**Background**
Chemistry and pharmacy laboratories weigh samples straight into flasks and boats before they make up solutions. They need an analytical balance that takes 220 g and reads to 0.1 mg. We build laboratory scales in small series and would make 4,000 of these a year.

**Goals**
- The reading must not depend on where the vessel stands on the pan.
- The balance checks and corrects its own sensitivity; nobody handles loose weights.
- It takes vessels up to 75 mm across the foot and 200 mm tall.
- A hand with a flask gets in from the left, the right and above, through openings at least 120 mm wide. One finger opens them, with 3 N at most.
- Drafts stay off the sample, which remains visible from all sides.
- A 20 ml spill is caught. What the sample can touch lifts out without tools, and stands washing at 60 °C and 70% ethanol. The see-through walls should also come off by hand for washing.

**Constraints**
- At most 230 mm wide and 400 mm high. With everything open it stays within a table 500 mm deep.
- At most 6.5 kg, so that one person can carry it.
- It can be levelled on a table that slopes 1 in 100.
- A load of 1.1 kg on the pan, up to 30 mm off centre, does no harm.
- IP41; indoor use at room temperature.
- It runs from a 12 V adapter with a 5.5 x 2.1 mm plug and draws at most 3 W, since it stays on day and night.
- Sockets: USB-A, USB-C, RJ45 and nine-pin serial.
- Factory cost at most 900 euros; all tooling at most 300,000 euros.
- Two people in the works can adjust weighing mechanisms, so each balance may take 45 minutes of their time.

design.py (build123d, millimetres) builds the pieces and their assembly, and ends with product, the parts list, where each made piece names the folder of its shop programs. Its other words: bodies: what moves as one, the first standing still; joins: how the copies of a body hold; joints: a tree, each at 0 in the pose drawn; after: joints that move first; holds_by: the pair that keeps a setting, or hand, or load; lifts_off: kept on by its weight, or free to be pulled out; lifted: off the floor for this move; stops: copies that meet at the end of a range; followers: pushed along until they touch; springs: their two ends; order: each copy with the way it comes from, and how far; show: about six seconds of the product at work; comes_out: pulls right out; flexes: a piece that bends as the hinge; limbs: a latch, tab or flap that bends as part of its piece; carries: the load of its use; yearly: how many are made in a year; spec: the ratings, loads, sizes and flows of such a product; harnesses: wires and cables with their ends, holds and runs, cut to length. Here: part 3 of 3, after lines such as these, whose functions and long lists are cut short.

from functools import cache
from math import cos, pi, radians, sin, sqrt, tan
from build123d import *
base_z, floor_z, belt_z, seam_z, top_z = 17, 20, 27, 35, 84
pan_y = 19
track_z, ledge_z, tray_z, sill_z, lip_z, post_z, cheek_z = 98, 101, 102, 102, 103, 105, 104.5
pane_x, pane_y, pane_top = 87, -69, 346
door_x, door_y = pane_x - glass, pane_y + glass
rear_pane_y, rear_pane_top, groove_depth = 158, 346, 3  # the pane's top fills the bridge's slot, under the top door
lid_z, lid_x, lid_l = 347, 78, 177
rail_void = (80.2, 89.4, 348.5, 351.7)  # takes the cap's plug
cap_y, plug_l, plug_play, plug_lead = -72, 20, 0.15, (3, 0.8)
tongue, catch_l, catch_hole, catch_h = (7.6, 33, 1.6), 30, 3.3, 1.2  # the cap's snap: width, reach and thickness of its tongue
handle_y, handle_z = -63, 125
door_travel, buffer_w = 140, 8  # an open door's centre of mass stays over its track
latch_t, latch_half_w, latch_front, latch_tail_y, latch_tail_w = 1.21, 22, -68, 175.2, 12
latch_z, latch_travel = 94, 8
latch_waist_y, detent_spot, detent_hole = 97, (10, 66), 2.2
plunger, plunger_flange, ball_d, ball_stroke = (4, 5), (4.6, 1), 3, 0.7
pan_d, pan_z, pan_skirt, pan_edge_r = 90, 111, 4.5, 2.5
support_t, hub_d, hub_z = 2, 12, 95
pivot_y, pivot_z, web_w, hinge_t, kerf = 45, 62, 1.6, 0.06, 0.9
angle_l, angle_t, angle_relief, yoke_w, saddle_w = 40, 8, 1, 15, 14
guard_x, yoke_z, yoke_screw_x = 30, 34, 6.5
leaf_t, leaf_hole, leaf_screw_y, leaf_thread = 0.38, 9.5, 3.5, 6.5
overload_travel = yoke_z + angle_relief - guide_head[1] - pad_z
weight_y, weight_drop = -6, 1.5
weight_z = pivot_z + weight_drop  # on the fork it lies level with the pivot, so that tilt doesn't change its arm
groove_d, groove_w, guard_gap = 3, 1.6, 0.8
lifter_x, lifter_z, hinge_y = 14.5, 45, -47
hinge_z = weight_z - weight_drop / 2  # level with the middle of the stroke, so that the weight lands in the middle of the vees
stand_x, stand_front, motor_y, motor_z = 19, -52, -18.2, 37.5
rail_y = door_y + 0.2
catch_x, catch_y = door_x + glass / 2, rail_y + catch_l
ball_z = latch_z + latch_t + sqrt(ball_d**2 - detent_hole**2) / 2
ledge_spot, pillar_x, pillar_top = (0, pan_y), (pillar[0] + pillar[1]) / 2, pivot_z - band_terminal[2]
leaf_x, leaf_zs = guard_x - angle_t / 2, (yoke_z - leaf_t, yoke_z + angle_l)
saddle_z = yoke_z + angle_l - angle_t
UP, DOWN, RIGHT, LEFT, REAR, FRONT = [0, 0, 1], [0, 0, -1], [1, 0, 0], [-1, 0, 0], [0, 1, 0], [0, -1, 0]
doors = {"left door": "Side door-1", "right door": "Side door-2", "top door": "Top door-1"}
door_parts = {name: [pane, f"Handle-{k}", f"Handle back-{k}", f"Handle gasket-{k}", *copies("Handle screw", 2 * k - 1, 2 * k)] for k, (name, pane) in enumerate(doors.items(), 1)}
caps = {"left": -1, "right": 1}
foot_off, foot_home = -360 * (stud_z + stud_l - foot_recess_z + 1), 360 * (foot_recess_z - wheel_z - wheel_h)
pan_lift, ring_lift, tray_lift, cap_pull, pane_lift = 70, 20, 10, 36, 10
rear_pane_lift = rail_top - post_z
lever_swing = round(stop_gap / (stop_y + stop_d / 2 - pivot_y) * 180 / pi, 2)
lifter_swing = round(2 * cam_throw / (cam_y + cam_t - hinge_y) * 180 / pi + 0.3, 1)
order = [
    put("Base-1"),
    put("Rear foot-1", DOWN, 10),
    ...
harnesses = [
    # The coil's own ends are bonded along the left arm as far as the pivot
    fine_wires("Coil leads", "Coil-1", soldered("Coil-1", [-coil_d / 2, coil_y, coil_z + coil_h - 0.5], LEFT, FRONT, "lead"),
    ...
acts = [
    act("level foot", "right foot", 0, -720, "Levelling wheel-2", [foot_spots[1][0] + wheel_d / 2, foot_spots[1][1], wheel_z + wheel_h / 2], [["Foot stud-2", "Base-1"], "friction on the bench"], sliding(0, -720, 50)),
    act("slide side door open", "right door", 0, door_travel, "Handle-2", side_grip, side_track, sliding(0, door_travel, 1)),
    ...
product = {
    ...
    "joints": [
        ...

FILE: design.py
        # The side doors stand in their tracks by their weight; with the front pane out they are lifted over the ledge
        *[{"name": name, "type": "slide", "on": "shield", "moves": name, "at": [x, handle_y, z], "axis": REAR, "range": [0, door_travel], "lifts_off": z == track_z}
          for name, x, z in zip(doors, (-door_x, door_x, 0), (track_z, track_z, lid_z))],
        # Only the pivot's web bends, and the block's lever turns with the fork; the coil's current holds it at null against the load
        {"name": "lever", "type": "hinge", "on": "frame", "moves": "lever", "at": [0, pivot_y, pivot_z], "axis": RIGHT, "range": [-lever_swing, lever_swing], "flexes": "Flexure block-1", "holds_by": "load"},
        # The leaves guide it; they and the spring ride on the moving leg, so that all load below the preload reaches the lever
        {"name": "overload", "type": "slide", "on": "frame", "moves": "cone", "at": [0, pan_y, yoke_z], "axis": DOWN, "range": [0, overload_travel]},
        {"name": "pan", "type": "slide", "on": "cone", "moves": "pan", "at": [0, pan_y, hub_z], "axis": UP, "range": [0, pan_lift], "comes_out": True, "holds_by": "hand"},
        # Lifted clear of its recess, the tray is tilted and drawn out through a side door
        {"name": "tray", "type": "slide", "on": "shield", "moves": "tray", "at": [0, pan_y, tray_z], "axis": UP, "range": [0, tray_lift], "comes_out": True, "holds_by": "hand", "after": {"pan": pan_lift, "ring": ring_lift}},
        {"name": "ring", "type": "slide", "on": "tray", "moves": "ring", "at": [0, pan_y, tray_z], "axis": UP, "range": [0, ring_lift], "comes_out": True, "holds_by": "hand", "after": {"pan": pan_lift}},
        *[{"name": f"{side} cap", "type": "slide", "on": "shield", "moves": f"{side} cap", "at": [s * catch_x, rail_y, rail_void[2]], "axis": FRONT, "range": [0, cap_pull], "comes_out": True,
           "holds_by": [f"{side.title()} cap-1", f"{side.title()} rail-1"]} for side, s in caps.items()],
        {"name": "front pane", "type": "slide", "on": "shield", "moves": "front pane", "at": [0, pane_y, track_z], "axis": UP, "range": [0, pane_lift], "comes_out": True, "holds_by": "hand",
         "after": {"top door": door_travel, "left cap": cap_pull, "right cap": cap_pull}},
        # With the top door shut, the rear pane lifts out through the bridge's slot
        {"name": "rear pane", "type": "slide", "on": "shield", "moves": "rear pane", "at": [0, rear_pane_y, post_z], "axis": UP, "range": [0, rear_pane_lift], "comes_out": True, "holds_by": "hand"},
        {"name": "latch", "type": "slide", "on": "shield", "moves": "latch", "at": [0, latch_tail_y, latch_z], "axis": REAR, "range": [0, latch_travel], "holds_by": ["Detent ball-1", "Latch slide-1"]},
        {"name": "detent", "type": "slide", "on": "shield", "moves": "detent", "at": [*detent_spot, ball_z], "axis": UP, "range": [0, ball_stroke]},
        {"name": "shield", "type": "slide", "on": "frame", "moves": "shield", "at": [0, pan_y, top_z], "axis": UP, "range": [0, 30], "comes_out": True, "holds_by": "hand", "after": {"pan": pan_lift, "latch": latch_travel}},
        # The gearing holds it; its encoder counts from where the cell feels the weight land
        {"name": "motor", "type": "hinge", "on": "frame", "moves": "eccentric", "at": [0, motor_y, motor_z], "axis": REAR, "holds_by": ["Motor shaft-1", "Gear motor-1"]},
        {"name": "lifter", "type": "hinge", "on": "frame", "moves": "lifter", "at": [0, hinge_y, hinge_z], "axis": RIGHT, "range": [-lifter_swing, 0]},
        # The weight lies loose in the lifter's vees and goes with their arc until the fork takes it
        {"name": "weight", "type": "slide", "on": "frame", "moves": "weight", "at": [0, weight_y, weight_z], "axis": UP, "range": [-weight_drop, guard_gap]},
    ],
    "limbs": [{"name": f"{side} catch", "of": f"{side.title()} cap-1", "at": [s * catch_x, rail_y + plug_l, rail_void[2] + 0.3 + tongue[2] / 2], "axis": RIGHT, "range": [0, 7],
               "box": [[s * catch_x - tongue[0], rail_y + plug_l, lid_z], [s * catch_x + tongue[0], rail_y + tongue[1] + 1, rail_void[3]]]} for side, s in caps.items()],
    "followers": [
        *[{"joint": f"{side} catch", "between": [f"{side} catch", f"{side.title()} rail-1"], "toward": -1} for side in caps],
        {"joint": "detent", "between": ["Detent ball-1", "Latch slide-1"], "toward": -1},
        {"joint": "lifter", "between": ["Weight lifter-1", "Eccentric-1"], "toward": -1},
        {"joint": "weight", "between": ["Adjustment weight-1", "Weight lifter-1"], "toward": -1},
    ],
    "stops": [
        *[{"joint": name, "at": foot_home, "between": [f"Levelling wheel-{k}", "Base-1"]} for k, name in enumerate(("left foot", "right foot"), 1)],
        *[{"joint": name, "at": 0, "between": [door_parts[name][2], "Front pane-1"]} for name in doors],
        *[{"joint": f"{side} cap", "at": 0, "between": [f"{side.title()} cap-1", f"{side.title()} rail-1"]} for side in caps],
        *[{"joint": name, "at": door_travel, "between": [door_parts[name][2], stop]} for name, stop in zip(doors, ("Post-1", "Post-2", "Rear bridge-1"))],
        {"joint": "overload", "at": 0, "between": ["Guide bolt-1", "Overload yoke-1"]},
        {"joint": "overload", "at": overload_travel, "between": ["Guide bolt-1", "Chassis-1"]},
        *[{"joint": "latch", "at": end, "between": ["Latch slide-1", "Shield frame-1"]} for end in (0, latch_travel)],
        *[{"joint": name, "at": 0, "between": pair} for name, pair in (("pan", ["Pan support-1", "Pan cone-1"]), ("ring", ["Draft ring-1", "Drip tray-1"]),
                                                                     ("tray", ["Drip tray-1", "Shield frame-1"]), ("front pane", ["Front pane-1", "Shield frame-1"]),
                                                                     ("rear pane", ["Rear pane-1", "Shield frame-1"]))],
        {"joint": "shield", "at": 0, "between": ["Shield frame-1", "Housing-1"]},
        {"joint": "lever", "at": -lever_swing, "between": ["Lever fork-1", "Lever stop-1"]},
        {"joint": "lever", "at": lever_swing, "between": ["Lever fork-1", "Stop washer-1"]},
        {"joint": "weight", "at": -weight_drop, "between": ["Adjustment weight-1", "Lever fork-1"]},
        {"joint": "weight", "at": guard_gap, "between": ["Adjustment weight-1", "Lifter pin-2"]},
    ],
    "springs": [
        {"copy": "Overload spring-1", "from": ["frame", [*ledge_spot, yoke_z + angle_t]], "to": ["cone", [*ledge_spot, saddle_z]]},
        *[{"copy": f"Guard leaf-{k}", "from": ["frame", [-leaf_x, pan_y, z + leaf_t / 2]], "to": ["cone", [leaf_x, pan_y, z + leaf_t / 2]]} for k, z in enumerate(leaf_zs, 1)],
    ],
    "order": order,
    "show": [
        {"light": True, "seconds": 0.5},
        {"move": {"motor": 180}, "seconds": 0.7}, {"move": {"motor": 360}, "seconds": 0.7},
        {"move": {"right door": door_travel, "left door": door_travel}, "seconds": 1.2}, {"move": {"top door": door_travel}, "seconds": 1},
        {"move": {"lever": lever_swing}, "seconds": 0.3}, {"move": {"lever": 0}, "seconds": 0.3},
        {"move": {"right door": 0, "left door": 0, "top door": 0}, "seconds": 1.3},
    ],
    "carries": [{"on": ["Pan-1"], "newtons": 2.2}],
    "harnesses": harnesses,
    "spec": {
        "size": [209, 351, 354],  # to the top of the rails; the top door's handle stands 7 higher
        "grams": 5000, "volts": 12, "watts": 2.2, "ip": 41,
        "wetted": ["Pan-1", "Draft ring-1", "Drip tray-1"], "meets": ["water", "ethanol"],
        "range_c": [5, 65],  # 65 only for washing pan, ring and tray; it weighs at room temperature
        "loads": [{"on": "Pan-1", "newtons": 10.8, "way": DOWN, "at": [0, pan_y - off, pan_z]} for off in (0, 30)],  # five times the capacity, in the middle and off centre
        "acts": acts,
    },
}
